Hello,

We supply equipment to the builders of flood-drainage trucks. Their crews still lay and recover lay-flat hose by hand, which is slow and hard on backs. We want a remote-controlled vehicle that drives along a wet hose, winds it up, carries the roll and lays it out again. The truck builders would take about 80 a year.

The hose is DN200 and DN250 in 30 m lengths, 314 to 393 mm wide and 6 to 8 mm thick when flat. The couplings' head rings are 245 to 350 mm across and 35 to 45 mm wide, with both faces free for 7 mm below the rim. A wet roll is 540 to 610 mm across and weighs up to 130 kg. Rolls are racked without a core, and the truck's hoist lifts them off from above.

The truck's bay takes 1,300 mm of length and 1,050 mm of height, with no roll on. The vehicle must pass a 1.2 m gate, also while steering, and weigh no more than 300 kg empty. With a full roll it climbs our 15 degree ramp, 3 m long, and does at least 4 km/h on grass without tearing the turf.

It should wind a hose in under 3 minutes, and still pull 600 N on a full roll. One person sets the hold on the hose end by hand, to at least 3 kN. We need a 24 V system with no more than 2.4 kW of motors, 30 hoses on a charge (each carried 100 m, then back empty), and 200 m of radio range. It works in rain and mud. The emergency stop follows ISO 13850.

We aim at 14,000 euros ex works. The maker is a sheet-metal fabricator with a small machine shop: there is no budget for dies, moulds or patterns, and two fitters do the assembly.

Regards

The designer's answer:

The roll sets everything: 610 mm across, 393 wide, 130 kg, with no core and lifted out from above. I plan for 260 kg empty, so 390 kg loaded. The ramp then asks 390 x 9.81 x sin 15° = 990 N, or about 1,140 N with rolling resistance.

**Holding a roll that has no core**

A drum is the obvious winder, but the hose would have to be slid off it, and a loose core would travel with every roll. So I grip the end coupling itself. Two jaws pinch its head ring across the diameter, and the hose winds round it. With the jaws drawn back, nothing of the machine is left inside.

Each jaw is a shallow vee with flanks at 18 degrees. The gap runs from 200 to 416 mm, so the shut jaws hold the 245 ring and the open ones clear 393 mm of hose.

A hand screw gives the squeeze. 100 N at 70 mm on the lever is 7 N m, and a greased Tr20x4 thread at a friction of 0.12 turns that into about 3.9 kN. The screw locks itself. Its lever is a hexagon key that is pulled off before winding, so nothing that turns stands out.

Friction alone won't drive the roll. On a 300 ring, 2 x 3.9 kN / cos 18° x 46 mm x 0.3 gives 113 N m, and I want 240. So each aluminium jaw is milled as a channel 46 wide, with a rubber floor and lips 8 thick that stand 6 above the rubber. The lips push on the ring's faces. At the motor's peak, 360 N m, each jaw would take 180 N m over lips 113 long, which is 1.6 kN on a lip's end. I estimate 150 MPa at the root from that, and 220 with the hose's pull along the ring's axis added, against a yield of 240. That margin is too thin for jaws that carry 130 kg, so the driver is limited to 32 A instead of 48: at 240 N m the root sees 220 x 240 / 360 = 147 MPa. The roll's weight, 638 N on each jaw, the root's square corner and fatigue still have to be added, and the jaws tested.

**Turning both jaws together**

Driving one jaw would put the whole 240 N m, so 2.1 kN, on its lips. Two motors would need keeping in phase. I use one 600 W worm gearmotor on a 25 mm cross shaft, with an 08B chain of 15 to 30 teeth in each arm. It gives 120 N m at 30 rpm on the shaft, so 240 N m at 15 rpm on the spindles. On a full roll that pulls 240 / 0.305 = 787 N. Each chain pulls 120 N m / 60.7 mm = 2.0 kN, a ninth of the 17.8 kN that breaks 08B. The driver runs in torque mode, limited to 32 A, so the reel winds at a set pull. A 50:1 worm hardly turns back, so for laying the motor must drive the reel out at the travel's pace: that control has to be worked out and tested. If the reel locks, the vehicle itself loads the lips, and at its peak of 1,480 N less 150 N of rolling resistance that would be 1,330 x 0.305 = 406 N m. So the controller keeps the travel motors to their rated current, which leaves (940 - 150) x 0.305 = 241 N m. It gives the peak only while a ramp button on the remote control is held, for use with no hose out. Only the operator's care ensures that so far: held with a hose out and the reel locked, it would bring the lips' root to 220 x 406 / 360 = 248 MPa, above the yield. The button needs a warning beside it, and a way for the controller to refuse it while a hose is out has to be worked out.

Each spindle is hollow. A stainless ram slides in it, with a hexagonal tail for the torque and a bronze nut for the clamp screw.

The thrust tries to spread the arms. One plate 10 mm thick would see 3.9 kN x 341 mm over 361 x 10² / 6, or 221 MPa, near the yield of plain steel. I make each arm a closed box instead: a 4 mm inner wall, a 3 mm band and a 6 mm outer wall, the two walls 72 between centres. At the outer wall's big window 107 mm of width is left, and the same moment gives about 29 MPa. The chain runs inside. The seats for the spindle's inner bearing and for the outer one's housing are bored in line after welding. A stainless crossbar ties the arms behind the roll and clears it by 25 mm, and by 21 as the roll rises past, so the hoist has a free way up.

**Moving on wet grass**

Skid steering is simple, but turning 390 kg on the spot at a friction of 0.7 needs about 1.1 kN m, or 227 N m on each side's wheels. An 800 W motor geared for 5 km/h gives 126 N m at peak, and the tyres would scrape the turf. So the front wheels steer and the rear ones drive.

The price rules out gearboxes of our own, so I buy a transaxle with two 800 W motors, each with its own gears and spring brake. At 80 N m and 78 rpm on 340 mm tyres it gives 940 N and 5 km/h, and 126 N m at peak gives 1,480 N for the ramp.

The steering actuator pushes 2 kN on a 95 mm arm. At the end of travel the effective lever shrinks to about 65 mm, so 130 N m remain. Both front tyres standing on dry concrete need about 2 x 0.7 x 956 N x 82 mm = 110 N m. The steering arms lean inward by 12 degrees, so the inner wheel turns 34 degrees when the outer turns 29.

**Leading the hose in**

Two lead-in rollers bring the hose up the nose to a pinch pair. The lower one is 399 mm long: at 359 the widest hose would hang 17 mm over each end. The feet of its links are cut along the nose's edge to make room. The upper pinch roller lies on the hose by its own weight. It rises 12 mm over folds, and lifts out when a coupling has to pass. Sliding guides set the width from 415 down to 335 mm. All rollers are stainless tube on sealed bearings.

**What the shop makes**

With no dies or moulds, and this price, the body is 2 to 2.5 mm steel sheet, laser-cut, bent where needed and welded into a shell with flat facets. The frame is sawn square tube, mostly 40 x 40 x 3, in S355. Spindles, hubs and housings are turned, and the jaws are milled. Motors, drivers, battery, chains, wheels and bearings are bought.

The battery, 24 V and 100 Ah, sits low between the axles. The drivers and controller share one box with a foam-sealed lid behind the rear hatch. The loom drops through a grommet in the deck and runs along the frame and under the deck, and no cable crosses a spindle or a kingpin. The aerial stands outside the steel body, on the rear slope.

The fitters work on three units. The frame gets its steering, transaxle and battery, and the shell is lowered over it. The tower, with arms, drive and control box, is built on the bench, then held by four M10 screws from below. Rollers, belly plate, hatch, arm covers and wheels follow. For service the hatch opens on the electrics and the arm covers on the chains.

**Against the brief**

- Length 1,170 of 1,300 and height 930 of 1,050 mm: met. Width is 960 mm, and about 1,070 over the steered tyres: the 1,200 gate is met.
- Mass: 260 kg is planned against 300, but the deck's rest, the guard and the front beam's pivot come on top. The pieces' weights have to be added up.
- Hose and ring sizes: 393 mm of hose passes the open jaws' 416, and rings 245 to 350 across and 45 wide fit their vees and 46 mm channel: met. A ring wider than 46 mm would ride on the lips' edges and hold by friction only, so the pull must then be set lower.
- No core, lifted from above: met. The hoist must carry the roll before the jaws open, because a full roll hangs 71 mm above the deck. In case that is forgotten, the deck needs a rest, hollowed so that the roll can't run off it, and raised under the wound roll: 71 mm high for a full one, 71 + 35 = 106 mm for the smallest. That is missed: a fixed rest would stand in the way of the hose, which runs in under the roll from 42 mm above the deck, so the rest's lift and lock have to be worked out.
- Ramp: enough force, but only at the motors' peak rating. With half the weight on the two driven wheels they need a friction of 1,140 / 1,850 = 0.62, less what the slope shifts to the rear: the axle loads have to be worked out, and grip on a wet ramp tested.
- Speed 5 km/h against 4, with 940 N where grass takes about 400: met. Turf: to be tested.
- Winding: about 22 turns at 15 rpm, so 1.5 minutes against 3, and 787 N against 600 on a full roll: met by calculation.
- Hold 3.9 kN against 3, at 100 N on the lever: met by calculation.
- Motors 2 x 800 + 600 + 120 = 2,320 of 2,400 W at 24 V: met.
- 30 hoses: each takes about 600 W x 1.5 min = 15 Wh to wind and, with the 30 m along the hose, 400 N x 230 m / 0.7 = 37 Wh to drive, so 1.6 of 2.4 kWh, before lamps and brakes. To be tested.
- Radio: the receiver is rated for 300 m. To be tested on the vehicle.
- Emergency stop: two contacts, each of which alone cuts every drive. ISO 13850 asks for a red button on yellow: the model's is orange on a red panel, so it needs a red head and a yellow plate. The remote control needs a stop too, which has to be worked out. Conformity is then to be tested, as is sealing against rain and mud.
- Price: not costed. Parts and hours have to be added up against the 14,000 euros.

Two more weak spots remain. There is no suspension, so a rear wheel may lift on rough ground, though the other still drives and brakes. Alone it gives 741 N at peak, too little for the ramp's 1,140, so a pivot for the front beam, now welded to the rails, has to be worked out. And someone must lift the upper pinch roller out by hand for each coupling. The reel could pull fingers in there, so the pinch pair needs a guard whose switch stops reel and travel as it opens. That is missed too: a slot that passes folds but no fingers, room for the sliding guides and a way for the switch's cable, as the deck's entry is full, have to be worked out.

The model below has neither the deck's rest, the guard, the front beam's pivot nor the red stop button on yellow yet. I won't release it until all four are in.

design.py (build123d, millimetres) builds the pieces and their assembly, and ends with product, the parts list, where each made piece names the folder of its shop programs. Its other words: bodies: what moves as one, the first standing still; joins: how the copies of a body hold; joints: a tree, each at 0 in the pose drawn; stops: copies that meet at the end of a range; loops: pins that close a linkage; couples: gears, screws, belts and cables; rolls: how it runs on the floor; springs: their two ends; cables: drawn only; order: each copy with the way it comes from, and how far; show: about six seconds of the product at work; along: threaded on before the wire is fixed; carries: the load of its use; yearly: how many are made in a year; spec: the ratings, loads, sizes and flows of such a product; drives: what moves each axis; tools: tool points with their payload. Part 1 of 4:

FILE: design.py
"""Hose rolling robot: a remote-controlled vehicle that winds, carries and lays lay-flat hose. The front is at -y."""

import functools
import math
from collections import namedtuple

from build123d import *


# ---------------------------------------------------------------- sizes; x is given for the right side

BEND, SEAM, RELIEF = 1.25, 0.1, 1  # inside radius in thicknesses; half the gap of a welded seam; notch where two bends meet
SKIN, THIN = 2, 1.5  # sheet of the body; of covers and pods
RUN, FIT, TIGHT, BOND, CLIP_PLAY = 0.06, 0.03, 0.08, 0.05, 0.5  # play of a running fit and of a pilot; grip of a press fit; gap for retaining compound; play at a circlip
CLEAR = {3: 3.4, 4: 4.5, 5: 5.5, 6: 6.6, 8: 9, 10: 11, 12: 13.5}  # ISO 273 medium
CLINCH_HOLE, STANDOFF_HOLE = {4: 5.4, 5: 6.4, 6: 8.7}, {3: 4.2, 5: 7.1}

# Wheels
AXLE_Y, TRACK = 415, 832
TYRE_D, TYRE_W, TREAD, LUGS = 340, 118, 4, 32
RIM_D, RIM_W, BEAD_D = 212, 108, 192
AXLE_Z = TYRE_D / 2
DISC_X, DISC_T, WHEEL_PCD = 398, 4, 100
HUB_X, HUB_D, HUB_FLANGE_D, HUB_FLANGE_T, HUB_KEY_L = 372, 64, 124, 12, 50
JOURNAL_D, WHEEL_BEARING_OD, WHEEL_BEARING_W, NUT_X = 25, 52, 15, 428  # 6205 bearings on either side of the tyre's middle, and M20x1 lock nuts

# Lower body
HALF, DECK_Z, FLOOR_Z, TAIL_Y = 426, 450, 150, 484
DECK_T, SILL = 2.5, 26
CORNER_Y, SHOULDER_Y, BROW_Z = -272, -412, 362
NOSE_X, CHEEK_Y = 275, -490
FACE_X, FACE_Y, FACE_TOP, FACE_LOW = 200, -555, 356, 219
SLOPE = math.atan2(DECK_Z - FACE_TOP, SHOULDER_Y - FACE_Y)
CHEEK_TOP = DECK_Z - (SHOULDER_Y - CHEEK_Y) * math.tan(SLOPE)
WELL_Y = -217
WELL_IN, NOTCH_Y, NOTCH_Z = (224, -130), (-446, -250), 208  # room for the steered tyre and the linkage
FENDER_X, FENDER_END, FENDER_TOP, FENDER_FRONT, FENDER_CUT = 480, 434, 425, 146, 145
FLARE_FRONT, FLARE_CUT = 104, 160
ARCH_Y, ARCH_Z, ARCH_CUT = 192, 382, 124
ARCH_X, AXLE_SLOT = 335, 70
BELLY_X, BELLY_YS = 411, (-160, 70)
SOCKET_AT = (-275, TAIL_Y, 330)
FUSE_WINDOW, FUSE_LID, FUSE_Y = (230, 70), (270, 110), 250  # over the battery's terminals, behind the hatch
TRIANGLE = [(98, 383), (-165, 385), (-92, 265)]  # its raised face, (y, z)
TRIANGLE_H, TRIANGLE_BEVELS, TRIANGLE_SCREW = 11.5, (21, 18, 3), (-42, 340)
STRIPS = {"upper": [(13, -8), (43, -9), (74, -26), (169, -28), (183, -35), (184, -44), (59, -40), (42, -31)],
          "lower": [(17, -79), (55, -50), (182, -57), (173, -69), (74, -67), (52, -80)]}  # along the brow and below the deck
STRIP_T = 2

# Frame
TUBE, BEAM, TUBE_WALL, TUBE_R, HEAD_HOLE = 40, 50, 3, 5, {6: 12, 10: 18}
RAIL_X, RAIL_Z, RAIL_YS = 200, 220, (-455, 475)
CROSS_Y, POST_YS, FRONT_POST_Y = 310, (165, 455), -322
TOP_BEAM_L, SEAT_X, PAD_T, FOOT_PAD = 660, 310, 12, 28
SEAT_Z = DECK_Z - DECK_T - PAD_T
RAIL_TOP, RAIL_LOW = RAIL_Z + TUBE / 2, RAIL_Z - TUBE / 2
AXLE_TUBE_D, AXLE_PLATE, U_BOLT_X, U_BOLT_Y = 44, (104, 84, 8), 36, 26
TRAY_T, TRAY_Z, TRAY_YS, TRAY_LIP, TRAY_BOLT_YS = 2.5, 160, (-242, 288), 24, (-80, 70, 230)
BATTERY, BATTERY_Y, TERMINAL = (240, 516, 218), 23, (80, 225)
CLAMP_W, CLAMP_T, CLAMP_LIP, HOLD_DOWN_X, CLAMP_YS = 60, 4, 36, 144, (-150, 110)
CUSHION, CUSHION_Y, CUSHION_GAP = (50, 20, 6), 43, 4  # foam under each clamp, squeezed by a third

# Steering
KINGPIN_X, KINGPIN_D, BARREL_D, BARREL_L, BARREL_Z = 345, 20, 45, 72, 125
YOKE_X, YOKE_T, YOKE_FRONT, YOKE_TOP = 277, 10, 62, 232
LUG_W, LUG_T = 44, 10
BUSH_D, BUSH_L, BUSH_FLANGE, END_PLAY = 26, 20, 3, 1
STUB_D, STUB_ROOT = 30, 16.5
ARM_T, ARM_W, ARM_LEAN, PUSH_R, TIE_R = 8, 32, 12, 95, 140
TIE_D, ROD_END_OUT, ANCHOR_Y, STROKE, PIN_D, FORK_H = 20, 34, -345, 100, 10, 24
STEER_OUT, STEER_IN = 30, 34

# Arms and cradle
ARM_X, BAND_X, BAND_T, PLATE_T = 286, 384, 3, 4
ARM = [(117, DECK_Z), (117, 530), (-215, 783), (-215, 901), (215, 931), (TAIL_Y, 783), (TAIL_Y, DECK_Z)]  # (y, z)
BAND_GAP, OIL_SLOT = 1.3, (345, -22, 14, 4)
COVER_INSET, TIP_INSET, STEP_Y, TIP_X = 48, 18, -100, 400
RECESS, RECESS_INSET, RECESS_DEPTH = [(353, 630), (353, 752), (230, 821), (20, 806), (20, 758), (250, 584)], 23, 26
BOSS_X, BOSS_TOP, BOSS_BASE, BOSS_NOTCH = 432, 29, 46, 24
TOP_SCREW_YS, LOW_SCREW_YS, FACE_SCREW_ZS, SCREW_UP, SCREW_IN = (188, -61, -176), (-172, -52, 88), (518, 745), 15, 21
TAB_W, TAB_T, TAB_LAP = 24, 3, 18
FOOT_T, BEARER_X, BEARER_T, SHIM_T, SLEEVE_D = 5, 357, 6, 1, 24
DRIVE_WINDOW, WHEEL_WINDOW, WHEEL_WINDOW_D = [(190, 485), (444, 485), (444, 755), (300, 790), (190, 660)], 200, 136  # in the bearing plate; the round one lies so far along the chain
DRAIN_Y, DRAIN_D = 310, 16  # a notch in the bearing plate's lower edge lets water out of the arm
GASKET_T, LID_GAP = 3, 2  # foam seals are squeezed by a third
CRADLE_FOOT, CRADLE_SEAL = 28, 20  # a flange to the rear, which stands on a foam strip
CRADLE, CRADLE_R = [(120, DECK_Z + LID_GAP), (120, 576), (222, 684), (222, 842), (250, 868), (325, 868), (TAIL_Y, 780)], 340
BAR_D, BAR_WALL, BAR_AT, PLUG_D, PLUG_T = 50, 2, (216, 880), 56, 4  # a full roll, 610 across, clears the crossbar by 25
SWITCH_Y, SWITCH_XS, BEACON_X, PANEL_HOLE = 290, (-182, -124, -66), 0, 22.5
STOP_AT, AERIAL_AT = (146, 432), (228, 440)  # on the rear slope
HATCH_TOP, HATCH_ZS, HATCH_IN, VENT = 777, (480, 745), 20, (110, 6)

# Winding drive
SPINDLE_Y, SPINDLE_Z = -135, 826
PITCH, ROLLER, TOOTH_T, SMALL_N, LARGE_N, LINKS = 12.7, 8.51, 7.2, 15, 30, 114  # ISO 606 08B-1
CENTRES, CHAIN_DIP, CHAIN_X, SPROCKET_L, KEY_L = 580.2, 30, 336.4, 28, 25
SHAFT_D, SHAFT_L, SHAFT_EDGE, SHAFT_PIN, UNIT_BOLTS = 25, 724, 0.5, (4, 32), 99  # UCFL205
GUARD_D, GUARD_WALL, GUARD_END = 40, 1.5, 137  # a tube round the cross shaft, from the left arm to the reducer
SHAFT_Y, SHAFT_Z = SPINDLE_Y + CENTRES * math.cos(math.radians(CHAIN_DIP)), SPINDLE_Z - CENTRES * math.sin(math.radians(CHAIN_DIP))
SPACER_D, SPACER_L, REDUCER_W, OUTPUT_L, REDUCER_PCD, WORM_OFFSET = 20, 36, 103, 112, 95, 63  # size 63 worm reducer with M8 x 14 in its side
REDUCER_X = ARM_X - SPACER_L - REDUCER_W / 2
SHOE_ALONG, SHOE_H, SHOE_T, SHOE_POST_D, SHOE_TRAVEL = 330, 30, 20, 20, (-5, 65)  # it takes up 15 of chain, more than the pitch that an offset link takes out
BEARING_D, BEARING_OD, BEARING_W, OUTER_X = 50, 80, 16, 376  # the outer bearing, a 6010
BEARING_JOURNAL, BEARING_SEAT = BEARING_D + 0.01, BEARING_OD - 0.02  # k5 and N7
THIN_D, THIN_OD, THIN_W = 80, 100, 10  # the inner bearing, a 6816; its seat and the housing's are bored in line after welding
THIN_SEAT = THIN_OD - 0.01  # K6, light enough for thin rings
INNER_X, RING_D, RING_LIP, WINDOW_D = ARM_X + PLATE_T, 120, 2, 74
HOUSING_FLANGE, HOUSING_D, HOUSING_PCD, HOUSING_T = 124, 92, 112, 8
POCKET_D, POCKET_X, SPROCKET_FLANGE, SPROCKET_PCD, SPROCKET_BORE = 68, 322, (104, 10), 92, 76  # the sprocket's hub is hollow, for the opened jaw's sleeve or bellows
DRIVE_D, SHOULDER_X, DRIVE_KEY, DRIVE_KEY_DEEP = 55, 346, (16, 10, 45), (6, 4.3)  # its seat on the spindle, with two DIN 6885 keys

# Clamp
CLOSE, OPEN = 28, 80  # each ram's stroke: the jaws stand 200 to 416 apart, and clear a roll of DN250 hose, which is 393 wide
NOSE_END, NOSE_D, SPINDLE_END, SPINDLE_BORE, WIPER_W, RAM_BUSH_L = 263, 49.8, 428.5, 42, 4, 18
RAM_X, RAM_D, TAIL_FLATS, TAIL_D, TAIL_PLAY = 155, 35, 36, 41, 0.1  # the ram's hexagonal tail slides in the spindle and carries the torque
NUT_D, NUT_L, LEAD_D, LEAD, SCREW_X = 28, 30, 20, 4, 272  # Tr20x4, greased
PLUG_X, PLUG_FLANGE, PLUG_L, THRUST_D, THRUST_W, COLLAR_W, STEM_D = 420, 4.5, 6.5, 26, 9, 5, 12  # thrust ball bearing 51101
KEY_FLATS, KEY_DEEP, KEY_PILOT = 8, 12, 8.3  # the lever's hardened key fits a socket in either screw
LEVER_X, LEVER_L, LEVER_EYE, LEVER_D = 466, 104, 12, 20
JAW_X, JAW_H, JAW_T, JAW_VEE, JAW_R = 128, 113, 62, 18, 85  # the saddle's flanks bear on coupling heads from 245 to 350 across
JAW_CHANNEL, JAW_LIP = 46, 6  # the head ring of a Storz 205 or 250 coupling lies between each saddle's two lips, which drive it by its faces; the hollow has square sides
FACING_T, SOCKET_X, SLEEVE_BORE, SLEEVE_L = 3, 182, 51, 20  # rubber between the lips; beyond the ram's socket each jaw is hollow, to pass over the spindle's nose
JAW_PIN_X = 175
LEFT_BACK, LEFT_HUB_D, LEFT_HUB_L, LEFT_SPIGOT, JAW_RING_W = 168, 72, 32, (56, 13), 5
JAW_PCD, JAW_GRIP = 60, 8
RIGHT_BACK, RIGHT_NECK, CUP_SPIGOT = 204, 62, 55

# Rollers and guides
ROLLER_D, ROLLER_WALL, CAP_L, CAP_RIM, ROLLER_GAP = 40, 2, 14, 1.5, 2
PAIR_SPAN, PAIR_Y, PAIR_ZS = 256, -364, (472, 516)  # the hose, 6 to 8 thick when flat, passes between the two
NIP_LIFT, SLOT_W, GATE_W, THUMB_D, THUMB_L = 12, 12.4, 8.4, 16, 14  # the upper roller lies on the hose, and rises in slots over a fold or a stone
LEAD_SPANS, LEAD_DOWN, LEAD_UP, EAR_W, LINK_T = (237, 203), (50, 138), 24, 30, 4  # both rollers are longer than the widest hose, 393
LINK_SCREWS = [(256, 80), (234, 112)]  # x, and down the slope
BLOCK_T, BLOCK_W, BLOCK_TOP, BLOCK_FOOT, BLOCK_SCREWS = 10, 40, 541, 7, (-27, 31)
BLOCK_PAD, BLOCK_FLANGE = (29, 80, 8), (14, 66, 3)
GUIDE_X, GUIDE_Y, GUIDE_TRAVEL, GUIDE_POST, GUIDE_FOOT = 225, -398, 40, (35, 18, 52), (88, 24, 16)
GUIDE_FOOT_X, GUIDE_SCREWS, CAP_W, CAP_FLOOR = 204, 73, 44, 8

# Lamp pods
POD_X, POD_W, POD_R = 348, 152, 25
POD = [(-254, DECK_Z), (-140, 556), (-80, 556), (-28, 505), (-28, DECK_Z)]
LAMP_BOX, LAMP_FLOOR, LAMP_TOP, LAMP_BACK, LAMP_FRONT = 108, 470, 531, -167, -232
LAMP, LAMP_Z = (78, 45, 52), 500
LAMP_SCREWS, LAMP_SCREW_Y = 40, -188  # from below
POD_FOOT, POD_FOOT_Y, POD_SCREWS, POD_CABLE_Y = (110, 3), -90, [(-35, -60), (35, -60), (0, -130)], -90

# Control box; places in it are (to the left, up) from its middle
BOX, BOX_T, BOX_RIM, BOX_AT = (360, 180, 85), 2.5, 18, (-55, 370, 675)
LID_T, LID_STOP_D = 3, 7  # the lids are screwed down onto spacers
CARRIER_T, CARRIER_VS, CARRIER_EAR = 3, (-60, 90), 40
BOX_SCREWS, CARRIER_SCREW_ZS = [(40, 78), (-150, -48), (150, -48)], (640, 730)
ENTRY_W, ENTRY_PITCH, ENTRY_US, ENTRY_DEEP, DECK_ENTRY = 26, 18, (-85, 85), 42, (-73, 335)
WIRES = {"battery plus": 10, "battery minus": 10, "isolator": 10, "left motor": 12, "right motor": 12, "winding motor": 12, "steering": 8, "aerial": 3}  # the others are 5 across
DECK_LOOM = ["left hall", "left motor", "right hall", "right motor", "battery minus", "steering", "travel brakes", "left lamp", "right lamp", "battery plus"]  # from left to right
POWER_LOOM = ["winding hall", "winding motor", "isolator", "left hall", "left motor", "right hall", "right motor", "battery minus"]
SIGNAL_LOOM = ["aerial", "steering", "travel brakes", "left lamp", "right lamp", "panel", "stop", "winding brake"]
PLUGS = {"travel brakes": (39, -45), "left lamp": (25, -45), "right lamp": (14, -45), "panel": (-3, -45), "stop": (-23, -45), "winding brake": (-38, -45), "steering driver": (46, -18),
         "supply": (37, 45), "coil": (22, 45), "receiver": (8, 45), "travel driver": (-10, 45), "winding driver": (-30, 45)}  # on the board
BOARD, BOARD_AT, BOARD_T, BOARD_SCREWS, BOARD_LIFT = (112, 104), (-116, 28), 1.6, (102, 94), 7.5
MODULES = {"travel driver": ((96, 92, 42), (40, 22, 0)), "winding driver": ((80, 104, 42), (133, 28, 0)), "steering driver": ((40, 62, 24), (-88, -50, 90)),
           "contactor": ((40, 62, 52), (-35, 48, 0)), "fuse block": ((40, 62, 34), (-35, -16, 0)), "receiver": ((40, 62, 24), (20, -50, 90))}  # size; place and turn
EAR_T, EAR_IN, CLIP_H, STEERING_RUN_Z, BRAKE_RUN_Y = 3.5, 6, 9, 272, 314


# ---------------------------------------------------------------- ways of building

UP = (Align.CENTER, Align.CENTER, Align.MIN)
DOWN = (Align.CENTER, Align.CENTER, Align.MAX)
X, Y, Z = Vector(1, 0, 0), Vector(0, 1, 0), Vector(0, 0, 1)
SIDES = (-1, 1)  # left, right
Round = namedtuple("Round", "outside bore grooves", defaults=((), ()))  # (diameter, z) along z; grooves: (diameter, z, width)


def polar(radius, degrees):
    return Vector(radius, 0).rotate(Axis.Z, degrees)


def facing(at, way, x=None):
    """A place whose z points that way."""
    return Plane(origin=at, x_dir=x, z_dir=way).location


def outward(side, x, y, z):
    """A place on one side of the vehicle: z points outward and x to the rear."""
    return facing((side * x, y, z), X * side, Y)


def pair(x, y, z):
    return [outward(s, x, y, z) for s in SIDES]


def upright(x, thickness, y=0):
    """The places of two plates that are drawn flat, and stand from x outward on either side."""
    return [outward(1, s * (x + thickness / 2) - thickness / 2, y, 0) for s in SIDES]


def handed(x, y, z):
    """Two places whose x points outward."""
    return [Pos(s * x, y, z) * Rot(0, 0, 90 - 90 * s) for s in SIDES]


def each(places, *offsets):
    return [p * q for p in places for q in offsets]


def lifted(places, z):
    return each(places, Pos(0, 0, z))


def behind(places, thickness):
    """On the far face of a wall, looking the other way."""
    return each(places, Pos(0, 0, -thickness) * Rot(180, 0, 0))


def around(diameter, count, start=0):
    return [Pos(polar(diameter / 2, start + 360 * k / count)) for k in range(count)]


def at_x(x, points):
    return [(x, y, z) for y, z in points]


def both(half):
    """A symmetric outline from its right half."""
    return [*half, *((-x, *rest) for x, *rest in half[::-1])]


def sides(points):
    return list(zip(points, points[1:] + points[:1]))


def normal(points):
    return sum((a.cross(b) for a, b in sides(points)), Vector()).normalized()


def facet(out, *corners):
    """A flat field of a skin, by the corners of its outer face; out points roughly away from the metal."""
    points = [Vector(p) for p in corners]
    return points if normal(points).dot(Vector(out)) > 0 else points[::-1]


def wall(out, a, b, z0, z1):
    return facet(out, (*a, z0), (*b, z0), (*b, z1), (*a, z1))


def flipped(points):
    """The same facet on the other side of the vehicle."""
    return [Vector(-p.X, p.Y, p.Z) for p in points[::-1]]


def strip(profile, x0, x1):
    """The facets of a strip from x0 to x1 along a (y, z) profile; the metal lies on the right of that way."""
    return [facet((0, a[1] - b[1], b[0] - a[0]), (x0, *a), (x1, *a), (x1, *b), (x0, *b)) for a, b in zip(profile, profile[1:])]


def crease(a, b, own, other):
    """The angle by which the skin turns at the edge a-b onto the other facet (+ round the metal); None if they don't meet there."""
    way = (b - a).normalized()
    for p, q in sides(other):
        if (p - a).cross(way).length + (q - a).cross(way).length < 0.01 and min((p - a).dot(way), (b - a).length) - max((q - a).dot(way), 0) > 0.5:
            return math.atan2(normal(own).cross(normal(other)).dot(way), normal(own).dot(normal(other)))


def inset(points, backs):
    """The corners of a facet whose edges are drawn back by these amounts, as a pair of ends for each edge."""
    ways = [(b - a).normalized() for a, b in sides(points)]
    ins = [normal(points).cross(w) for w in ways]
    ends = [[a + n * s, b + n * s] for (a, b), n, s in zip(sides(points), ins, backs)]
    for k in range(len(points)):
        if abs(lean := ways[k - 1].dot(ins[k])) > 1e-4:
            ends[k - 1][1] = ends[k][0] = ends[k - 1][1] + ways[k - 1] * ((ends[k][0] - ends[k - 1][1]).dot(ins[k]) / lean)
    return ends


def fold(facets, thickness, skin=(), radii=None, meets=None):
    """Sheet metal: a sketch and an extrusion for each facet, and a revolved bend to the first facet before it that it meets.
    Other edges that meet a facet or the skin round it are drawn back to a corner-to-corner seam. radii: inside radius by facet, where it isn't BEND x thickness;
    meets: the skin's thickness, where it differs."""
    backs, bends = [[0] * len(f) for f in facets], []
    for own, back in zip(facets, backs):
        for k, (a, b) in enumerate(sides(own)):
            turns = [t for other in (*facets, *skin) if (t := crease(a, b, own, other)) is not None]
            back[k] = max((SEAM + (meets or thickness) * max(math.tan(t / 2), 0) for t in turns), default=0)
    for child, own in enumerate(facets[1:], 1):
        parent, j, k = next((i, j, k) for i, f in enumerate(facets[:child]) for j, (p, q) in enumerate(sides(f)) for k, (a, b) in enumerate(sides(own)) if (a - q).length + (b - p).length < 0.01)
        turn = crease(*sides(facets[parent])[j], facets[parent], own)
        radius = (radii or {}).get(child, BEND * thickness) + thickness * (turn > 0)
        backs[parent][j] = backs[child][k] = radius * math.tan(abs(turn) / 2)
        bends.append((parent, j, child, k, turn, radius))
    edges = [inset(f, back) for f, back in zip(facets, backs)]
    bent = {edge for b in bends for edge in (b[:2], b[2:4])}
    for own, ends in zip(facets, edges):
        corners = [p for p, q in sides([p for pair in ends for p in pair]) if (p - q).length > 1e-6]
        extrude(Face(Wire.make_polygon(corners)), thickness, -normal(own))
    for parent, j, child, k, turn, radius in bends:
        (a, b), out = edges[parent][j], normal(facets[parent])
        way = (b - a).normalized()
        start, end = max((edges[child][k][1] - a).dot(way), 0), min((edges[child][k][0] - a).dot(way), (b - a).length)
        corner = lambda step: RELIEF * any((f, e % len(facets[f])) in bent for f, e in ((parent, j + step), (child, k - step)))
        start, end = start + corner(-1), end - corner(1)
        a, b = a + way * start, a + way * end
        section = Face(Wire.make_polygon([a, b, b - out * thickness, a - out * thickness]))
        revolve(section, Axis(a - out * math.copysign(radius, turn), way * math.copysign(1, turn)), abs(math.degrees(turn)))


def shrunk(outline, backs):
    """A (y, z) outline with its edges drawn in."""
    return [(p.Y, p.Z) for p, _ in inset([Vector(p) for p in at_x(0, outline)], backs)]


def level(a, b, y):
    """The point at y on the (y, z) line a-b."""
    return y, a[1] + (b[1] - a[1]) * (y - a[0]) / (b[0] - a[0])


def lands(*steps, edge=0.5, bore=False):
    """A turned profile from (diameter, length) or (diameter, length, chamfer); each corner that stands out is chamfered."""
    points, z, way = [], 0, 1 if bore else -1
    for k, (d, length, *own) in enumerate(steps):
        c = own[0] if own else edge
        first, last = (d > 0 and c > 0 and (not 0 <= n < len(steps) or (steps[n][0] - d) * way > 2 * c) for n in (k - 1, k + 1))
        points += [(d + 2 * c * way, z), (d, z + c)] if first else [(d, z)]
        z += length
        points += [(d, z - c), (d + 2 * c * way, z)] if last else [(d, z)]
    return points


def turned(shape):
    """Revolves a Round about z, and cuts its grooves."""
    inside = shape.bore or [(0, shape.outside[0][1]), (0, shape.outside[-1][1])]
    revolve(Face(Wire.make_polygon([(d / 2, 0, z) for d, z in (*shape.outside, *inside[::-1])])), Axis.Z)
    for d, z, width in shape.grooves:
        top = max(a[0] for a, b in zip(shape.outside, shape.outside[1:]) if a[1] < z + width / 2 <= b[1])
        wall_d = max((a[0] for a, b in zip(inside, inside[1:]) if a[1] < z + width / 2 <= b[1]), default=0)
        other = wall_d - 1 if d - wall_d < top - d else top + 1
        revolve(Face(Wire.make_polygon([(d / 2, 0, z), (other / 2, 0, z), (other / 2, 0, z + width), (d / 2, 0, z + width)])), Axis.Z, mode=Mode.SUBTRACT)


def drill(d, places, depth):
    """Holes that go in along -z of each place."""
    with Locations(*places):
        Cylinder(d / 2, depth, align=DOWN, mode=Mode.SUBTRACT)


def keyway(place, length, width):
    """A round-ended keyway with its floor at the place."""
    with BuildSketch(mode=Mode.PRIVATE) as slot:
        SlotOverall(length, width)
    extrude(place * slot.face(), 12, mode=Mode.SUBTRACT)


def hexagon(flats, z0, z1, mode=Mode.ADD, turn=0):
    with BuildSketch(Plane.XY.offset(z0), mode=Mode.PRIVATE) as section:
        RegularPolygon(flats / 2, 6, major_radius=False, rotation=turn)
    extrude(section.sketch, z1 - z0, mode=mode)


def entry_size(loom):
    """The slot for a loom's grommet."""
    return (len(loom) - 1) * ENTRY_PITCH + ENTRY_W, ENTRY_W


def turned_over(flat, thickness):
    """The place that makes a flat facet of the right side its own mirror image on the left."""
    out, along = normal(flat), (flat[1] - flat[0]).normalized()
    image = lambda v: Vector(-v.X, v.Y, v.Z)
    return facing(image(flat[0] - out * thickness), -image(out), image(along)) * facing(flat[0], out, along).inverse()


def mirrored(right):
    """The left-hand piece."""
    with BuildPart() as left:
        mirror(right, Plane.YZ)
    return left.part


# ---------------------------------------------------------------- frame

def box_tube(size, length):
    """Square tube along z, centred."""
    with BuildSketch(mode=Mode.PRIVATE) as section:
        RectangleRounded(size, size, TUBE_R)
        RectangleRounded(size - 2 * TUBE_WALL, size - 2 * TUBE_WALL, TUBE_R - TUBE_WALL, mode=Mode.SUBTRACT)
    extrude(section.sketch, length / 2, both=True)


RAIL_L, RAIL_Y = RAIL_YS[1] - RAIL_YS[0], sum(RAIL_YS) / 2
CROSS_L, REAR_POST_L, FRONT_POST_L = 2 * RAIL_X - TUBE, SEAT_Z - TUBE - RAIL_TOP, SEAT_Z - RAIL_TOP
DECK_BEAM_L, DECK_BEAM_Y, DECK_BEAM_Z = POST_YS[0] - FRONT_POST_Y - TUBE, (POST_YS[0] + FRONT_POST_Y) / 2, DECK_Z - DECK_T - TUBE / 2


def make_rail():
    with BuildPart() as rail:
        box_tube(TUBE, RAIL_L)
        tray_screws = [facing((TUBE / 2, 0, y - RAIL_Y), X) for y in TRAY_BOLT_YS]
        drill(CLEAR[6], tray_screws, TUBE)
        drill(HEAD_HOLE[6], tray_screws, TUBE_WALL)
    return rail.part


def make_cross_tube():
    with BuildPart() as tube:
        box_tube(TUBE, CROSS_L)
    return tube.part


def make_front_beam():
    with BuildPart() as beam:
        box_tube(BEAM, 2 * YOKE_X)
        drill(6, [facing((0, -BEAM / 2, 0), -Y)], TUBE_WALL)  # vent and drain
    return beam.part


def make_rear_post():
    with BuildPart() as post:
        box_tube(TUBE, REAR_POST_L)
    return post.part


def make_front_post():
    with BuildPart() as post:
        box_tube(TUBE, FRONT_POST_L)
    return post.part


def make_top_beam():
    """The tower's screws go up through it."""
    with BuildPart() as beam:
        box_tube(TUBE, TOP_BEAM_L)
        tower_screws = [facing((0, -TUBE / 2, s * SEAT_X), -Y) for s in SIDES]
        drill(CLEAR[10], tower_screws, TUBE)
        drill(HEAD_HOLE[10], tower_screws, TUBE_WALL)
    return beam.part


def make_deck_beam():
    """Under the deck, where the roll is set down."""
    with BuildPart() as beam:
        box_tube(TUBE, DECK_BEAM_L)
    return beam.part


def make_pad(hole, size=TUBE):
    with BuildPart() as pad:
        with BuildSketch():
            RectangleRounded(size, size, TUBE_R)
            Circle(hole / 2, mode=Mode.SUBTRACT)
        extrude(amount=PAD_T)
    return pad.part


def make_axle_plate():
    with BuildPart() as plate:
        with BuildSketch():
            RectangleRounded(*AXLE_PLATE[:2], 8)
            with GridLocations(2 * U_BOLT_X, 2 * U_BOLT_Y, 2, 2):
                Circle(CLEAR[8] / 2, mode=Mode.SUBTRACT)
        extrude(amount=AXLE_PLATE[2])
    return plate.part


TRAY_X, TRAY_FLOOR = RAIL_X - TUBE / 2, TRAY_Z + TRAY_T
TRAY_HOLES = [outward(s, TRAY_X, y, RAIL_Z) for s in SIDES for y in TRAY_BOLT_YS]
CLAMP_HOLES = [Pos(s * HOLD_DOWN_X, y, TRAY_FLOOR) * Rot(0, 0, 90 * s) for y in CLAMP_YS for s in SIDES]


def make_battery_tray():
    front, rear = TRAY_YS
    floor = [(TRAY_X, front), (TRAY_X, rear), (-TRAY_X, rear), (-TRAY_X, front)]
    with BuildPart() as tray:
        fold([facet(-Z, *((*p, TRAY_Z) for p in floor)),
              *(wall(Vector(a) + Vector(b), a, b, TRAY_Z, RAIL_TOP - 4 if a[0] == b[0] else TRAY_Z + TRAY_LIP) for a, b in sides(floor))], TRAY_T)
        drill(CLINCH_HOLE[6], TRAY_HOLES, TRAY_T)
        drill(CLINCH_HOLE[6], CLAMP_HOLES, TRAY_T)
    return tray.part


def make_battery_clamp():
    """Its screw is the origin; the battery stands at +y."""
    top, leg = BATTERY[2] + CUSHION_GAP + CLAMP_T, HOLD_DOWN_X - BATTERY[0] / 2 - CLAMP_T - 1
    with BuildPart() as clamp:
        fold(strip([(-12, CLAMP_T), (leg, CLAMP_T), (leg, top), (leg + CLAMP_LIP, top)], -CLAMP_W / 2, CLAMP_W / 2), CLAMP_T)
        drill(CLEAR[6], [Pos(0, 0, CLAMP_T)], CLAMP_T)
    return clamp.part


# ---------------------------------------------------------------- steering and hubs

LUG_ZS = (BARREL_Z - BUSH_FLANGE - END_PLAY - LUG_T, BARREL_Z + BARREL_L + BUSH_FLANGE)
KINGPIN_GRIP = LUG_ZS[1] + LUG_T - LUG_ZS[0]
KINGPIN_L = 105
ARM_WAY = Vector(-math.sin(math.radians(ARM_LEAN)), math.cos(math.radians(ARM_LEAN)))
TIE_X, TIE_Y, TIE_Z = KINGPIN_X + ARM_WAY.X * TIE_R, -AXLE_Y + ARM_WAY.Y * TIE_R, AXLE_Z - ARM_T / 2 - 2.5 - 8
TIE_L = 2 * (TIE_X - ROD_END_OUT)
ANCHOR = Vector(0, ANCHOR_Y, AXLE_Z)
PUSH = Vector(-KINGPIN_X - ARM_WAY.X * PUSH_R, -AXLE_Y + ARM_WAY.Y * PUSH_R, AXLE_Z)
HUB_L = NUT_X - HUB_X
HUB_SPAN = HUB_L - 2 * WHEEL_BEARING_W
HUB_OUTSIDE = lands((HUB_D, DISC_X - HUB_FLANGE_T - HUB_X), (HUB_FLANGE_D, HUB_FLANGE_T), (HUB_D - 0.2, NUT_X - DISC_X), edge=1)

KINGPIN = Round(lands((KINGPIN_D - RUN, KINGPIN_L, 1), (30, 6, 1)), grooves=[(19, KINGPIN_L - KINGPIN_GRIP - 2 * CLIP_PLAY - 1.3, 1.3)])
BARREL = Round(lands((BARREL_D, BARREL_L)), lands((BUSH_D - 0.04, BARREL_L), bore=True))  # the bushes are reamed in line once pressed in
STUB = Round(lands((STUB_D, HUB_X - KINGPIN_X - STUB_ROOT), (JOURNAL_D, HUB_L - 1), (20, 13, 1)), grooves=[(18.5, NUT_X - KINGPIN_X - STUB_ROOT - 1, 2)])
WHEEL_SEAT = (WHEEL_BEARING_OD - 0.02, WHEEL_BEARING_W)  # N7
FRONT_HUB = Round(HUB_OUTSIDE, lands(WHEEL_SEAT, (46, HUB_SPAN), WHEEL_SEAT, bore=True))
HUB_SPACER = Round(lands((32, HUB_SPAN / 2 - 4), (45, 8), (32, HUB_SPAN / 2 - 4)), lands((JOURNAL_D + 0.5, HUB_SPAN), bore=True))
REAR_HUB = Round(HUB_OUTSIDE, lands((JOURNAL_D, HUB_L), bore=True))
ACTUATOR_PIN = Round(lands((PIN_D - RUN, FORK_H + CLIP_PLAY + 4), (16, 3)), grooves=[(9.6, 2.9, 1.1)])


def make_yoke_plate():
    half, low = BEAM / 2 + 1, LUG_ZS[0] - 4
    with BuildPart() as plate:
        with BuildSketch() as outline:
            Polygon((half, low), (half, YOKE_TOP), (-YOKE_FRONT, YOKE_TOP), (-YOKE_FRONT, FLOOR_Z + 4), (-half, FLOOR_Z + 4), (-half, low), align=None)
            fillet(outline.vertices(), 5)
        extrude(amount=YOKE_T)
    return plate.part


def make_yoke_lug():
    with BuildPart() as lug:
        with BuildSketch():
            Rectangle(KINGPIN_X - YOKE_X - YOKE_T, LUG_W, align=(Align.MAX, Align.CENTER))
            Circle(LUG_W / 2)
            Circle(KINGPIN_D / 2, mode=Mode.SUBTRACT)
        extrude(amount=LUG_T)
        drill(5, [facing((LUG_W / 2, 0, LUG_T / 2), X)], LUG_W / 2)  # a set screw keeps the pin from turning in the lug
    return lug.part


def make_anchor_tab():
    reach = ANCHOR_Y + AXLE_Y - BEAM / 2
    with BuildPart() as tab:
        with BuildSketch():
            Polygon((-14, 0), (-14, -reach), (55, -reach), (10, 9.8), align=None)
            Circle(14)
            Circle(PIN_D / 2, mode=Mode.SUBTRACT)
        extrude(amount=ARM_T / 2, both=True)
    return tab.part


def make_kingpin():
    with BuildPart() as pin:
        turned(KINGPIN)
    return pin.part


def make_knuckle_barrel():
    with BuildPart() as barrel:
        turned(BARREL)
        drill(STUB_D + 0.2, [facing((BARREL_D, 0, AXLE_Z - BARREL_Z), X)], BARREL_D - STUB_ROOT)  # the stub's seat
    return barrel.part


def make_stub_axle():
    with BuildPart() as stub:
        turned(STUB)
    return stub.part


def make_steering_arm():
    with BuildPart() as arm:
        with BuildSketch():
            Rectangle(TIE_R, ARM_W, align=(Align.MIN, Align.CENTER))
            with Locations((TIE_R, 0)):
                Circle(ARM_W / 2)
                Circle(6.1, mode=Mode.SUBTRACT)
            with Locations((PUSH_R, 0)):
                Circle(PIN_D / 2, mode=Mode.SUBTRACT)
            Circle(BARREL_D / 2 + SEAM, mode=Mode.SUBTRACT)
        extrude(amount=ARM_T / 2, both=True)
    return arm.part


def make_tie_rod():
    with BuildPart() as rod:
        Cylinder(TIE_D / 2, TIE_L)
        drill(12, [facing((0, 0, s * TIE_L / 2), Z * s) for s in SIDES], 26)
        drill(10.2, [facing((0, 0, s * TIE_L / 2), Z * s) for s in SIDES], 32)
    return rod.part


def make_actuator_pin():
    with BuildPart() as pin:
        turned(ACTUATOR_PIN)
    return pin.part


WHEEL_BOLTS = around(WHEEL_PCD, 4)


def make_front_hub():
    with BuildPart() as hub:
        turned(FRONT_HUB)
        drill(10, [Pos(0, 0, DISC_X - HUB_X) * p for p in WHEEL_BOLTS], HUB_FLANGE_T)
    return hub.part


def make_hub_spacer():
    """Between the bearings' inner rings; its collar centres it in the hub."""
    with BuildPart() as spacer:
        turned(HUB_SPACER)
    return spacer.part


def make_rear_hub():
    with BuildPart() as hub:
        turned(REAR_HUB)
        drill(10, [Pos(0, 0, DISC_X - HUB_X) * p for p in WHEEL_BOLTS], HUB_FLANGE_T)
        Box(JOURNAL_D / 2 + 3.3, 8, HUB_L, align=(Align.MIN, Align.CENTER, Align.MIN), mode=Mode.SUBTRACT)  # DIN 6885 keyway
    return hub.part


# ---------------------------------------------------------------- lower body: a welded shell of folded facets

NOTCH_X = NOSE_X + (WELL_IN[0] - NOSE_X) * (NOTCH_Y[1] - SHOULDER_Y) / (WELL_IN[1] - SHOULDER_Y)
FLARE = [(FLARE_FRONT, FLOOR_Z), (FLARE_FRONT, DECK_Z - FLARE_CUT), (FLARE_FRONT + FLARE_CUT, DECK_Z), (TAIL_Y, DECK_Z), (TAIL_Y, ARCH_Z)]
FENDER = [(FENDER_FRONT, FLOOR_Z), (FENDER_FRONT, FENDER_TOP - FENDER_CUT), (FENDER_FRONT + FENDER_CUT, FENDER_TOP), (FENDER_END, FENDER_TOP), (FENDER_END, ARCH_Z)]
ARCH = [(ARCH_Y, FLOOR_Z), (ARCH_Y, ARCH_Z - ARCH_CUT), (ARCH_Y + ARCH_CUT, ARCH_Z)]

DECK = [facet(Z, *both([(NOSE_X, SHOULDER_Y, DECK_Z), (HALF, CORNER_Y, DECK_Z), (HALF, FLARE[2][0] + 1.5, DECK_Z), (HALF, TAIL_Y, DECK_Z)]))]
TAIL = [facet(Y, *both([(HALF, TAIL_Y, DECK_Z), (HALF, TAIL_Y, ARCH_Z), (ARCH_X, TAIL_Y, ARCH_Z), (ARCH_X, TAIL_Y, FLOOR_Z)]))]
CHEEK = facet(X, (FACE_X, FACE_Y, FACE_TOP), (NOSE_X, CHEEK_Y, CHEEK_TOP), (NOSE_X, CHEEK_Y, FLOOR_Z), (FACE_X, FACE_Y, FACE_LOW))
NOSE = [facet(-Y, *both([(FACE_X, FACE_Y, FACE_TOP), (FACE_X, FACE_Y, FACE_LOW)])), CHEEK, flipped(CHEEK),
        facet(-Z, *both([(FACE_X, FACE_Y, FACE_LOW), (NOSE_X, CHEEK_Y, FLOOR_Z)])),
        facet(Z, *both([(FACE_X, FACE_Y, FACE_TOP), (NOSE_X, CHEEK_Y, CHEEK_TOP), (NOSE_X, SHOULDER_Y, DECK_Z)]))]
SIDE = [facet(X, *at_x(HALF, [*FLARE[:3], (CORNER_Y, DECK_Z), (CORNER_Y, BROW_Z), (WELL_Y, BROW_Z), (WELL_Y, FLOOR_Z)])),
        wall(X, (HALF, CORNER_Y), (NOSE_X, SHOULDER_Y), BROW_Z, DECK_Z),
        facet(-Z, (HALF, WELL_Y, FLOOR_Z), (HALF, FLARE_FRONT, FLOOR_Z), (HALF - SILL, FLARE_FRONT, FLOOR_Z), (HALF - SILL, WELL_Y + SILL, FLOOR_Z))]
WELL = [facet(X, (*WELL_IN, FLOOR_Z), (*WELL_IN, BROW_Z), (NOSE_X, SHOULDER_Y, BROW_Z), (NOSE_X, SHOULDER_Y, NOTCH_Z), (NOTCH_X, NOTCH_Y[1], NOTCH_Z), (NOTCH_X, NOTCH_Y[1], FLOOR_Z)),
        wall(-Y, WELL_IN, (HALF, WELL_Y), FLOOR_Z, BROW_Z),
        facet(X, *at_x(NOSE_X, [(SHOULDER_Y, NOTCH_Z), (SHOULDER_Y, BROW_Z), (SHOULDER_Y, DECK_Z), (CHEEK_Y, CHEEK_TOP), (CHEEK_Y, FLOOR_Z), (NOTCH_Y[0], FLOOR_Z), (NOTCH_Y[0], NOTCH_Z)]))]
ROOF = [facet(-Z, (HALF, CORNER_Y, BROW_Z), (NOSE_X, SHOULDER_Y, BROW_Z), (*WELL_IN, BROW_Z), (HALF, WELL_Y, BROW_Z))]
WING = [facet(X, *at_x(FENDER_X, [*FENDER, *ARCH[::-1]])), *(facet(X, *at_x(FENDER_X, FENDER[k:k + 2]), *at_x(HALF, FLARE[k:k + 2][::-1])) for k in range(4))]
LINER = [facet(X, *at_x(ARCH_X, [*ARCH, (TAIL_Y, ARCH_Z), (TAIL_Y, FLOOR_Z)])),
         *(facet(Y, *at_x(ARCH_X, ARCH[k:k + 2]), *at_x(FENDER_X, ARCH[k:k + 2][::-1])) for k in range(2)),
         facet(-Z, (ARCH_X, *ARCH[2]), (FENDER_X, *ARCH[2]), (FENDER_X, *FENDER[4]), (HALF, *FLARE[4]), (ARCH_X, *FLARE[4]))]
FLANK = [*SIDE, *WELL, *ROOF, *WING, *LINER]
SHELL = [*DECK, *TAIL, *NOSE, *FLANK, *map(flipped, FLANK)]

ON_SLOPE = facing((0, SHOULDER_Y, DECK_Z), (0, -math.sin(SLOPE), math.cos(SLOPE)), X)
SEATS = [Pos(s * SEAT_X, y, DECK_Z) for s in SIDES for y in POST_YS]
FRONT_SEATS = [Pos(s * RAIL_X, FRONT_POST_Y, DECK_Z) for s in SIDES]
POD_HOLES = [Pos(s * POD_X + x, y, DECK_Z) for s in SIDES for x, y in POD_SCREWS]
POD_CABLES = [Pos(s * POD_X, POD_CABLE_Y, DECK_Z) for s in SIDES]
GUIDE_HOLES = [Pos(s * GUIDE_FOOT_X + n * GUIDE_SCREWS / 2, GUIDE_Y, DECK_Z) for s in SIDES for n in SIDES]
BLOCK_HOLES = [Pos(s * (PAIR_SPAN + BLOCK_T / 2), PAIR_Y + y, DECK_Z) for s in SIDES for y in BLOCK_SCREWS]
LINK_HOLES = [ON_SLOPE * Pos(s * x, -down, 0) for s in SIDES for x, down in LINK_SCREWS]
FUSE_LID_SCREWS = [Pos(u * (FUSE_LID[0] / 2 - 15), FUSE_Y + v * (FUSE_LID[1] / 2 - 10), DECK_Z) for u in (-1, 0, 1) for v in SIDES]
BELLY_HOLES = [facing((s * BELLY_X, y, FLOOR_Z), -Z) for s in SIDES for y in BELLY_YS]


def make_deck():
    with BuildPart() as deck:
        fold(DECK, DECK_T, SHELL, meets=SKIN)
        drill(CLEAR[10], SEATS, DECK_T)
        drill(CLEAR[6], FRONT_SEATS + POD_HOLES, DECK_T)
        drill(12.5, POD_CABLES, DECK_T)
        drill(CLEAR[5], GUIDE_HOLES, DECK_T)
        drill(CLINCH_HOLE[5], BLOCK_HOLES, DECK_T)
        drill(CLINCH_HOLE[4], FUSE_LID_SCREWS, DECK_T)
        with BuildSketch(Plane((0, FUSE_Y, DECK_Z))):
            RectangleRounded(*FUSE_WINDOW, 15)
        extrude(amount=-DECK_T, mode=Mode.SUBTRACT)
        with BuildSketch(Plane((*DECK_ENTRY, DECK_Z))):  # for the loom
            SlotOverall(*entry_size(DECK_LOOM))
        extrude(amount=-DECK_T, mode=Mode.SUBTRACT)
    return deck.part


def make_fuse_lid():
    with BuildPart() as lid:
        with BuildSketch():
            with Locations((0, FUSE_Y)):
                RectangleRounded(*FUSE_LID, 10)
        extrude(amount=LID_T)
        drill(CLEAR[4], lifted(FUSE_LID_SCREWS, LID_T - DECK_Z), LID_T)
    return lid.part


def make_fuse_gasket():
    with BuildPart() as gasket:
        with BuildSketch():
            with Locations((0, FUSE_Y)):
                RectangleRounded(*FUSE_LID, 10)
                RectangleRounded(*FUSE_WINDOW, 15, mode=Mode.SUBTRACT)
        extrude(amount=GASKET_T)
        drill(LID_STOP_D + 0.4, lifted(FUSE_LID_SCREWS, GASKET_T - DECK_Z), GASKET_T)
    return gasket.part


def make_tail():
    with BuildPart() as tail:
        fold(TAIL, SKIN, SHELL)
        drill(PANEL_HOLE, [facing(SOCKET_AT, Y)], SKIN)
    return tail.part


def make_nose():
    with BuildPart() as nose:
        fold(NOSE, SKIN, SHELL)
        drill(CLINCH_HOLE[5], LINK_HOLES, SKIN)
    return nose.part


@functools.cache
def make_side():
    with BuildPart() as side:
        fold(SIDE, SKIN, SHELL)
        drill(STANDOFF_HOLE[5], [outward(1, HALF, *TRIANGLE_SCREW)], SKIN)
        drill(CLINCH_HOLE[5], BELLY_HOLES[2:], SKIN)
    return side.part


@functools.cache
def make_wheel_well():
    with BuildPart() as well:
        fold(WELL, SKIN, SHELL)
    return well.part


def make_well_roof():
    with BuildPart() as roof:
        fold(ROOF, SKIN, SHELL)
    return roof.part


@functools.cache
def make_fender():
    with BuildPart() as fender:
        fold(WING, SKIN, SHELL)
    return fender.part


@functools.cache
def make_arch_liner():
    with BuildPart() as liner:
        fold(LINER, SKIN, SHELL)
        with BuildSketch(Plane(outward(1, ARCH_X, AXLE_Y, FLOOR_Z))):
            SlotCenterToCenter(2 * (AXLE_Z - FLOOR_Z), AXLE_SLOT, rotation=90)
        extrude(amount=-SKIN, mode=Mode.SUBTRACT)
    return liner.part


def make_belly_plate():
    with BuildPart() as plate:
        with BuildSketch() as outline:
            Polygon(*both([(WELL_IN[0], WELL_IN[1] + 3), (HALF - 3, WELL_Y + 4), (HALF - 3, ARCH_Y - 3)]), align=None)
            fillet(outline.vertices(), 4)
            with Locations([(s * BELLY_X, y) for s in SIDES for y in BELLY_YS]):
                Circle(CLEAR[5] / 2, mode=Mode.SUBTRACT)
        extrude(amount=-THIN, dir=Z)
    return plate.part


@functools.cache
def make_triangle():
    foot = at_x(HALF + 1.4, shrunk(TRIANGLE, [-b for b in TRIANGLE_BEVELS]))
    top = at_x(HALF + TRIANGLE_H, TRIANGLE)
    foot[0] = (foot[0][0], *level(foot[0][1:], foot[1][1:], TRIANGLE[0][0] - 2))
    with BuildPart() as triangle:
        fold([facet(X, *top), *(facet(X, top[k], top[k + 1], foot[k + 1], foot[k]) for k in range(2))], THIN)
        drill(CLEAR[5], [outward(1, HALF + TRIANGLE_H, *TRIANGLE_SCREW)], THIN)
    return triangle.part


def make_corner_strip(which):
    with BuildPart() as piece:
        with BuildSketch() as outline:
            Polygon(*STRIPS[which], align=None)
            fillet(outline.vertices(), 1)
        extrude(amount=STRIP_T / 2, both=True)
    return piece.part


# ---------------------------------------------------------------- arms and cradle: a welded tower, and its covers

BAND = strip(ARM, ARM_X, BAND_X - BAND_GAP)
INSIDE = shrunk(ARM, [BAND_T + SEAM] * 6 + [0])
FACE_INSETS = [COVER_INSET] * 4 + [0] * 3
TIP_INSETS = [TIP_INSET if k == 2 else b * (TIP_X - BAND_X) / (HALF - BAND_X) for k, b in enumerate(FACE_INSETS)]
RIM_LINE, TIP_LINE, FACE_LINE = (shrunk(ARM, [*b[:6], 0.5]) for b in ([0] * 7, TIP_INSETS, FACE_INSETS))
RIM_AT, TIP_AT, FACE_AT = at_x(BAND_X, RIM_LINE), at_x(TIP_X, TIP_LINE), at_x(HALF, FACE_LINE)
(STEP_LOW, STEP_TOP), (EDGE_LOW, EDGE_TOP) = (at_x(x, [level(*line[1:3], STEP_Y), level(*line[3:5], STEP_Y)]) for x, line in ((TIP_X, TIP_LINE), (HALF, FACE_LINE)))

COVER = [facet(X, *FACE_AT[:2], EDGE_LOW, EDGE_TOP, *FACE_AT[4:]),
         facet(X, FACE_AT[1], EDGE_LOW, STEP_LOW, TIP_AT[2], RIM_AT[2], RIM_AT[1]),
         facet(X, FACE_AT[4], EDGE_TOP, STEP_TOP, TIP_AT[3], RIM_AT[3], RIM_AT[4]),
         *(facet(Y, *FACE_AT[k:k + 2], RIM_AT[k + 1], RIM_AT[k]) for k in (4, 5))]
COVER_CORNER = [facet(X, *FACE_AT[:2], RIM_AT[1], RIM_AT[0])]
COVER_TIP = [facet(X, STEP_LOW, TIP_AT[2], TIP_AT[3], STEP_TOP), facet(-Y, STEP_LOW, STEP_TOP, EDGE_TOP, EDGE_LOW), facet(X, TIP_AT[2], TIP_AT[3], RIM_AT[3], RIM_AT[2])]

RECESS_RIM, RECESS_FLOOR = at_x(HALF, RECESS), at_x(HALF - RECESS_DEPTH, shrunk(RECESS, [RECESS_INSET] * len(RECESS)))
PAN = [facet(X, *RECESS_FLOOR), *(facet(X, a, b, d, c) for (a, b), (c, d) in zip(sides(RECESS_FLOOR), sides(RECESS_RIM)))]

BEVEL = math.atan2(COVER_INSET, HALF - BAND_X)
CHAIN_WAY = Vector(0, SHAFT_Y - SPINDLE_Y, SHAFT_Z - SPINDLE_Z).normalized()
SMALL_R, LARGE_R = (PITCH / 2 / math.sin(math.pi / n) for n in (SMALL_N, LARGE_N))
RUN_LEAN = math.asin((LARGE_R - SMALL_R) / CENTRES)
RUN_WAY = CHAIN_WAY.rotate(Axis.X, -math.degrees(RUN_LEAN))
RUN_OUT = X.cross(RUN_WAY)
SHOE_AT = Vector(0, SPINDLE_Y, SPINDLE_Z) + RUN_WAY * SHOE_ALONG + RUN_OUT * (LARGE_R + 5.9 + SHOE_H)  # on the run that is slack in winding
REDUCER_HOLES = [(SHAFT_Y + a * REDUCER_PCD / math.sqrt(8), SHAFT_Z + b * REDUCER_PCD / math.sqrt(8)) for a in SIDES for b in SIDES]
UNIT_HOLES = [(SHAFT_Y + a * UNIT_BOLTS / 2, SHAFT_Z) for a in SIDES]
CARRIER_HOLES = [(BOX_AT[1] - CARRIER_EAR + 14, z) for z in CARRIER_SCREW_ZS]
REAR_SLOPE = Vector(0, CRADLE[5][1] - CRADLE[6][1], CRADLE[6][0] - CRADLE[5][0]).normalized()
SWITCHES = [Pos(x, SWITCH_Y, CRADLE[4][1]) for x in SWITCH_XS]
BEACON = Pos(BEACON_X, SWITCH_Y, CRADLE[4][1])
STOP, AERIAL = (facing((x, *level(*CRADLE[5:], y)), REAR_SLOPE, X) for x, y in (STOP_AT, AERIAL_AT))


def tab_place(side, edge, point):
    """On the band's outer rim at a point of that edge: z points outward and y away from the arm."""
    away = normal(BAND[edge])
    return facing((side * BAND_X, *point), X * side, away.cross(X * side))


def bevel_tabs(side):
    return [tab_place(side, edge, level(*ARM[edge:edge + 2], y)) for edge, ys in ((3, TOP_SCREW_YS), (1, LOW_SCREW_YS)) for y in ys]


def rear_tabs(side):
    return [tab_place(side, 5, (TAIL_Y, z)) for z in FACE_SCREW_ZS]


BEVEL_SCREW = facing((0, -SCREW_UP * math.sin(BEVEL), SCREW_UP * math.cos(BEVEL)), (0, math.cos(BEVEL), math.sin(BEVEL)), X)
REAR_SCREW = Pos(0, -SCREW_IN, HALF - BAND_X)


def cover_screws(side):
    return [tab * BEVEL_SCREW for tab in bevel_tabs(side)] + [tab * REAR_SCREW for tab in rear_tabs(side)]


def make_arm_plate(side):
    """The arm's inner wall, drawn flat: x to the rear, y up."""
    with BuildPart() as plate:
        with BuildSketch() as outline:
            Polygon(*INSIDE, align=None)
            fillet(outline.vertices().filter_by_position(Axis.Y, DECK_Z + 1, 2 * DECK_Z + 100), BEND * BAND_T + 0.5)
            holes = {WINDOW_D: [(SPINDLE_Y, SPINDLE_Z)], CLEAR[10]: [BAR_AT], GUARD_D + 2 * SEAM: [(SHAFT_Y, SHAFT_Z)], CLEAR[12]: UNIT_HOLES, CLEAR[6]: CARRIER_HOLES,
                     **({CLEAR[8]: REDUCER_HOLES} if side > 0 else {})}
            for d, places in holes.items():
                with Locations(places):
                    Circle(d / 2, mode=Mode.SUBTRACT)
        extrude(amount=PLATE_T, dir=Z)
    return plate.part


def make_arm_band(side):
    with BuildPart() as band:
        fold(BAND if side > 0 else [flipped(f) for f in BAND], BAND_T)
        if side < 0:
            x, y, *slot = OIL_SLOT
            with BuildSketch(Plane(facing((-x, *level(*ARM[3:5], y)), normal(BAND[3]), X))):
                SlotOverall(*slot)
            extrude(amount=-BAND_T, mode=Mode.SUBTRACT)
    return band.part


FOOT_XS = (INNER_X + SEAM, BAND_X - BAND_GAP - 2)


def make_arm_foot():
    front, rear = INSIDE[0][0], INSIDE[6][0]
    with BuildPart() as foot:
        with BuildSketch():
            Polygon((FOOT_XS[0], front), (FOOT_XS[1], front), (FOOT_XS[1], rear), (FOOT_XS[0], rear), align=None)
            with Locations([(SEAT_X, y) for y in POST_YS]):
                Circle(CLEAR[10] / 2, mode=Mode.SUBTRACT)
        extrude(amount=FOOT_T)
    return foot.part


HOUSING_SCREWS = around(HOUSING_PCD, 6)


def make_bearing_plate(bore=THIN_OD):
    """The arm's outer wall: it closes plate and band to a box, which bears the clamp's thrust."""
    wheel, slot = Vector(0, SPINDLE_Y, SPINDLE_Z) + CHAIN_WAY * WHEEL_WINDOW, SHOE_AT - RUN_OUT * sum(SHOE_TRAVEL) / 2
    with BuildPart() as plate:
        with BuildSketch() as outline:
            Polygon(*((y, max(z, DECK_Z + FOOT_T + SEAM)) for y, z in INSIDE), align=None)
            fillet(outline.vertices().filter_by_position(Axis.Y, DECK_Z + 2 * FOOT_T, 2 * DECK_Z + 100), BEND * BAND_T + 0.5)
            with BuildSketch(mode=Mode.SUBTRACT) as window:
                Polygon(*DRIVE_WINDOW, align=None)
                fillet(window.vertices(), 30)
            for d, place in ((WHEEL_WINDOW_D, (wheel.Y, wheel.Z)), (CLEAR[10], BAR_AT), (bore, (SPINDLE_Y, SPINDLE_Z)), (DRAIN_D, (DRAIN_Y, DECK_Z + FOOT_T + SEAM))):
                with Locations(place):
                    Circle(d / 2, mode=Mode.SUBTRACT)
            with Locations(each([Pos(SPINDLE_Y, SPINDLE_Z)], *HOUSING_SCREWS)):
                Circle(3, mode=Mode.SUBTRACT)
            with Locations((slot.Y, slot.Z)):
                SlotCenterToCenter(SHOE_TRAVEL[1] - SHOE_TRAVEL[0], CLEAR[8], rotation=math.degrees(math.atan2(RUN_OUT.Z, RUN_OUT.Y)), mode=Mode.SUBTRACT)
        extrude(amount=BEARER_T, dir=Z)
    return plate.part


TIE_SLEEVE = Round(lands((SLEEVE_D, BEARER_X - INNER_X)), lands((CLEAR[10], BEARER_X - INNER_X, 0), bore=True))


def make_tie_sleeve():
    """Between the arm's two walls, round the crossbar's screw."""
    with BuildPart() as sleeve:
        turned(TIE_SLEEVE)
    return sleeve.part


def make_housing_shim():
    """Chosen at assembly, 0.5 to 2 thick, so that the spindle has 0.1 of end play."""
    with BuildPart() as shim:
        with BuildSketch():
            Circle(HOUSING_FLANGE / 2)
            Circle(THIN_OD / 2 + 0.5, mode=Mode.SUBTRACT)
            with Locations(HOUSING_SCREWS):
                Circle(CLEAR[6] / 2, mode=Mode.SUBTRACT)
        extrude(amount=SHIM_T)
    return shim.part


def make_bevel_tab():
    up = Vector(-math.sin(BEVEL), math.cos(BEVEL))
    corner = (-BAND_T, (BAND_T * math.cos(BEVEL) - THIN) / math.sin(BEVEL))
    end = up * (SCREW_UP + 8) - Vector(math.cos(BEVEL), math.sin(BEVEL)) * THIN
    with BuildPart() as tab:
        fold(strip([(end.X, end.Y), corner, (-BAND_T, -TAB_LAP)], -TAB_W / 2, TAB_W / 2), TAB_T)
        drill(CLINCH_HOLE[5], [BEVEL_SCREW], THIN + TAB_T)
    return tab.part


def make_rear_tab():
    top = HALF - BAND_X - THIN
    with BuildPart() as tab:
        fold(strip([(-SCREW_IN - 9, top), (-BAND_T, top), (-BAND_T, -TAB_LAP)], -TAB_W / 2, TAB_W / 2), TAB_T)
        drill(CLINCH_HOLE[5], [REAR_SCREW], THIN + TAB_T)
    return tab.part


def make_hatch_tab():
    with BuildPart() as tab:
        fold(strip([(-HATCH_IN - 9, 0), (0, 0), (0, -25)], -TAB_W / 2, TAB_W / 2), TAB_T)
        drill(CLINCH_HOLE[5], [Pos(0, -HATCH_IN, 0)], TAB_T)
    return tab.part


def make_cradle():
    with BuildPart() as cradle:
        fold(strip([(CRADLE[0][0] + CRADLE_FOOT, CRADLE[0][1]), *CRADLE], SEAM - ARM_X, ARM_X - SEAM), SKIN, radii={3: CRADLE_R})
        drill(PANEL_HOLE, [*SWITCHES, BEACON, STOP, AERIAL], SKIN)
    return cradle.part


HATCH_SCREWS = [facing((s * (ARM_X - HATCH_IN), TAIL_Y, z), Y) for s in SIDES for z in HATCH_ZS]


def make_hatch():
    with BuildPart() as hatch:
        with BuildSketch(Plane.XZ.offset(-TAIL_Y)):
            with Locations((0, (DECK_Z + 1 + HATCH_TOP) / 2)):
                RectangleRounded(2 * ARM_X - 2, HATCH_TOP - DECK_Z - 1, 3)
            with Locations((0, DECK_Z + 70)):
                with GridLocations(VENT[0] + 40, 3 * VENT[1], 3, 4):
                    SlotOverall(*VENT, mode=Mode.SUBTRACT)
        extrude(amount=THIN)
        drill(CLEAR[5], HATCH_SCREWS, THIN)
    return hatch.part


@functools.cache
def make_arm_cover():
    with BuildPart() as cover:
        fold(COVER, THIN, COVER_TIP + COVER_CORNER)
        with BuildSketch(Plane.YZ.offset(HALF)):
            Polygon(*shrunk(RECESS, [-SEAM - THIN * math.sin(math.atan2(RECESS_DEPTH, RECESS_INSET))] * len(RECESS)), align=None)
        extrude(amount=-THIN, dir=X, mode=Mode.SUBTRACT)
        drill(CLEAR[5], cover_screws(1), THIN)
    return cover.part


@functools.cache
def make_cover_recess():
    with BuildPart() as pan:
        fold(PAN, THIN)
    return pan.part


@functools.cache
def make_cover_tip():
    with BuildPart() as tip:
        fold(COVER_TIP, THIN, COVER)
        drill(NOSE_D + 6, [outward(1, TIP_X, SPINDLE_Y, SPINDLE_Z)], THIN)
    return tip.part


def make_cover_corner():
    with BuildPart() as corner:
        fold(COVER_CORNER, THIN, COVER)
    return corner.part
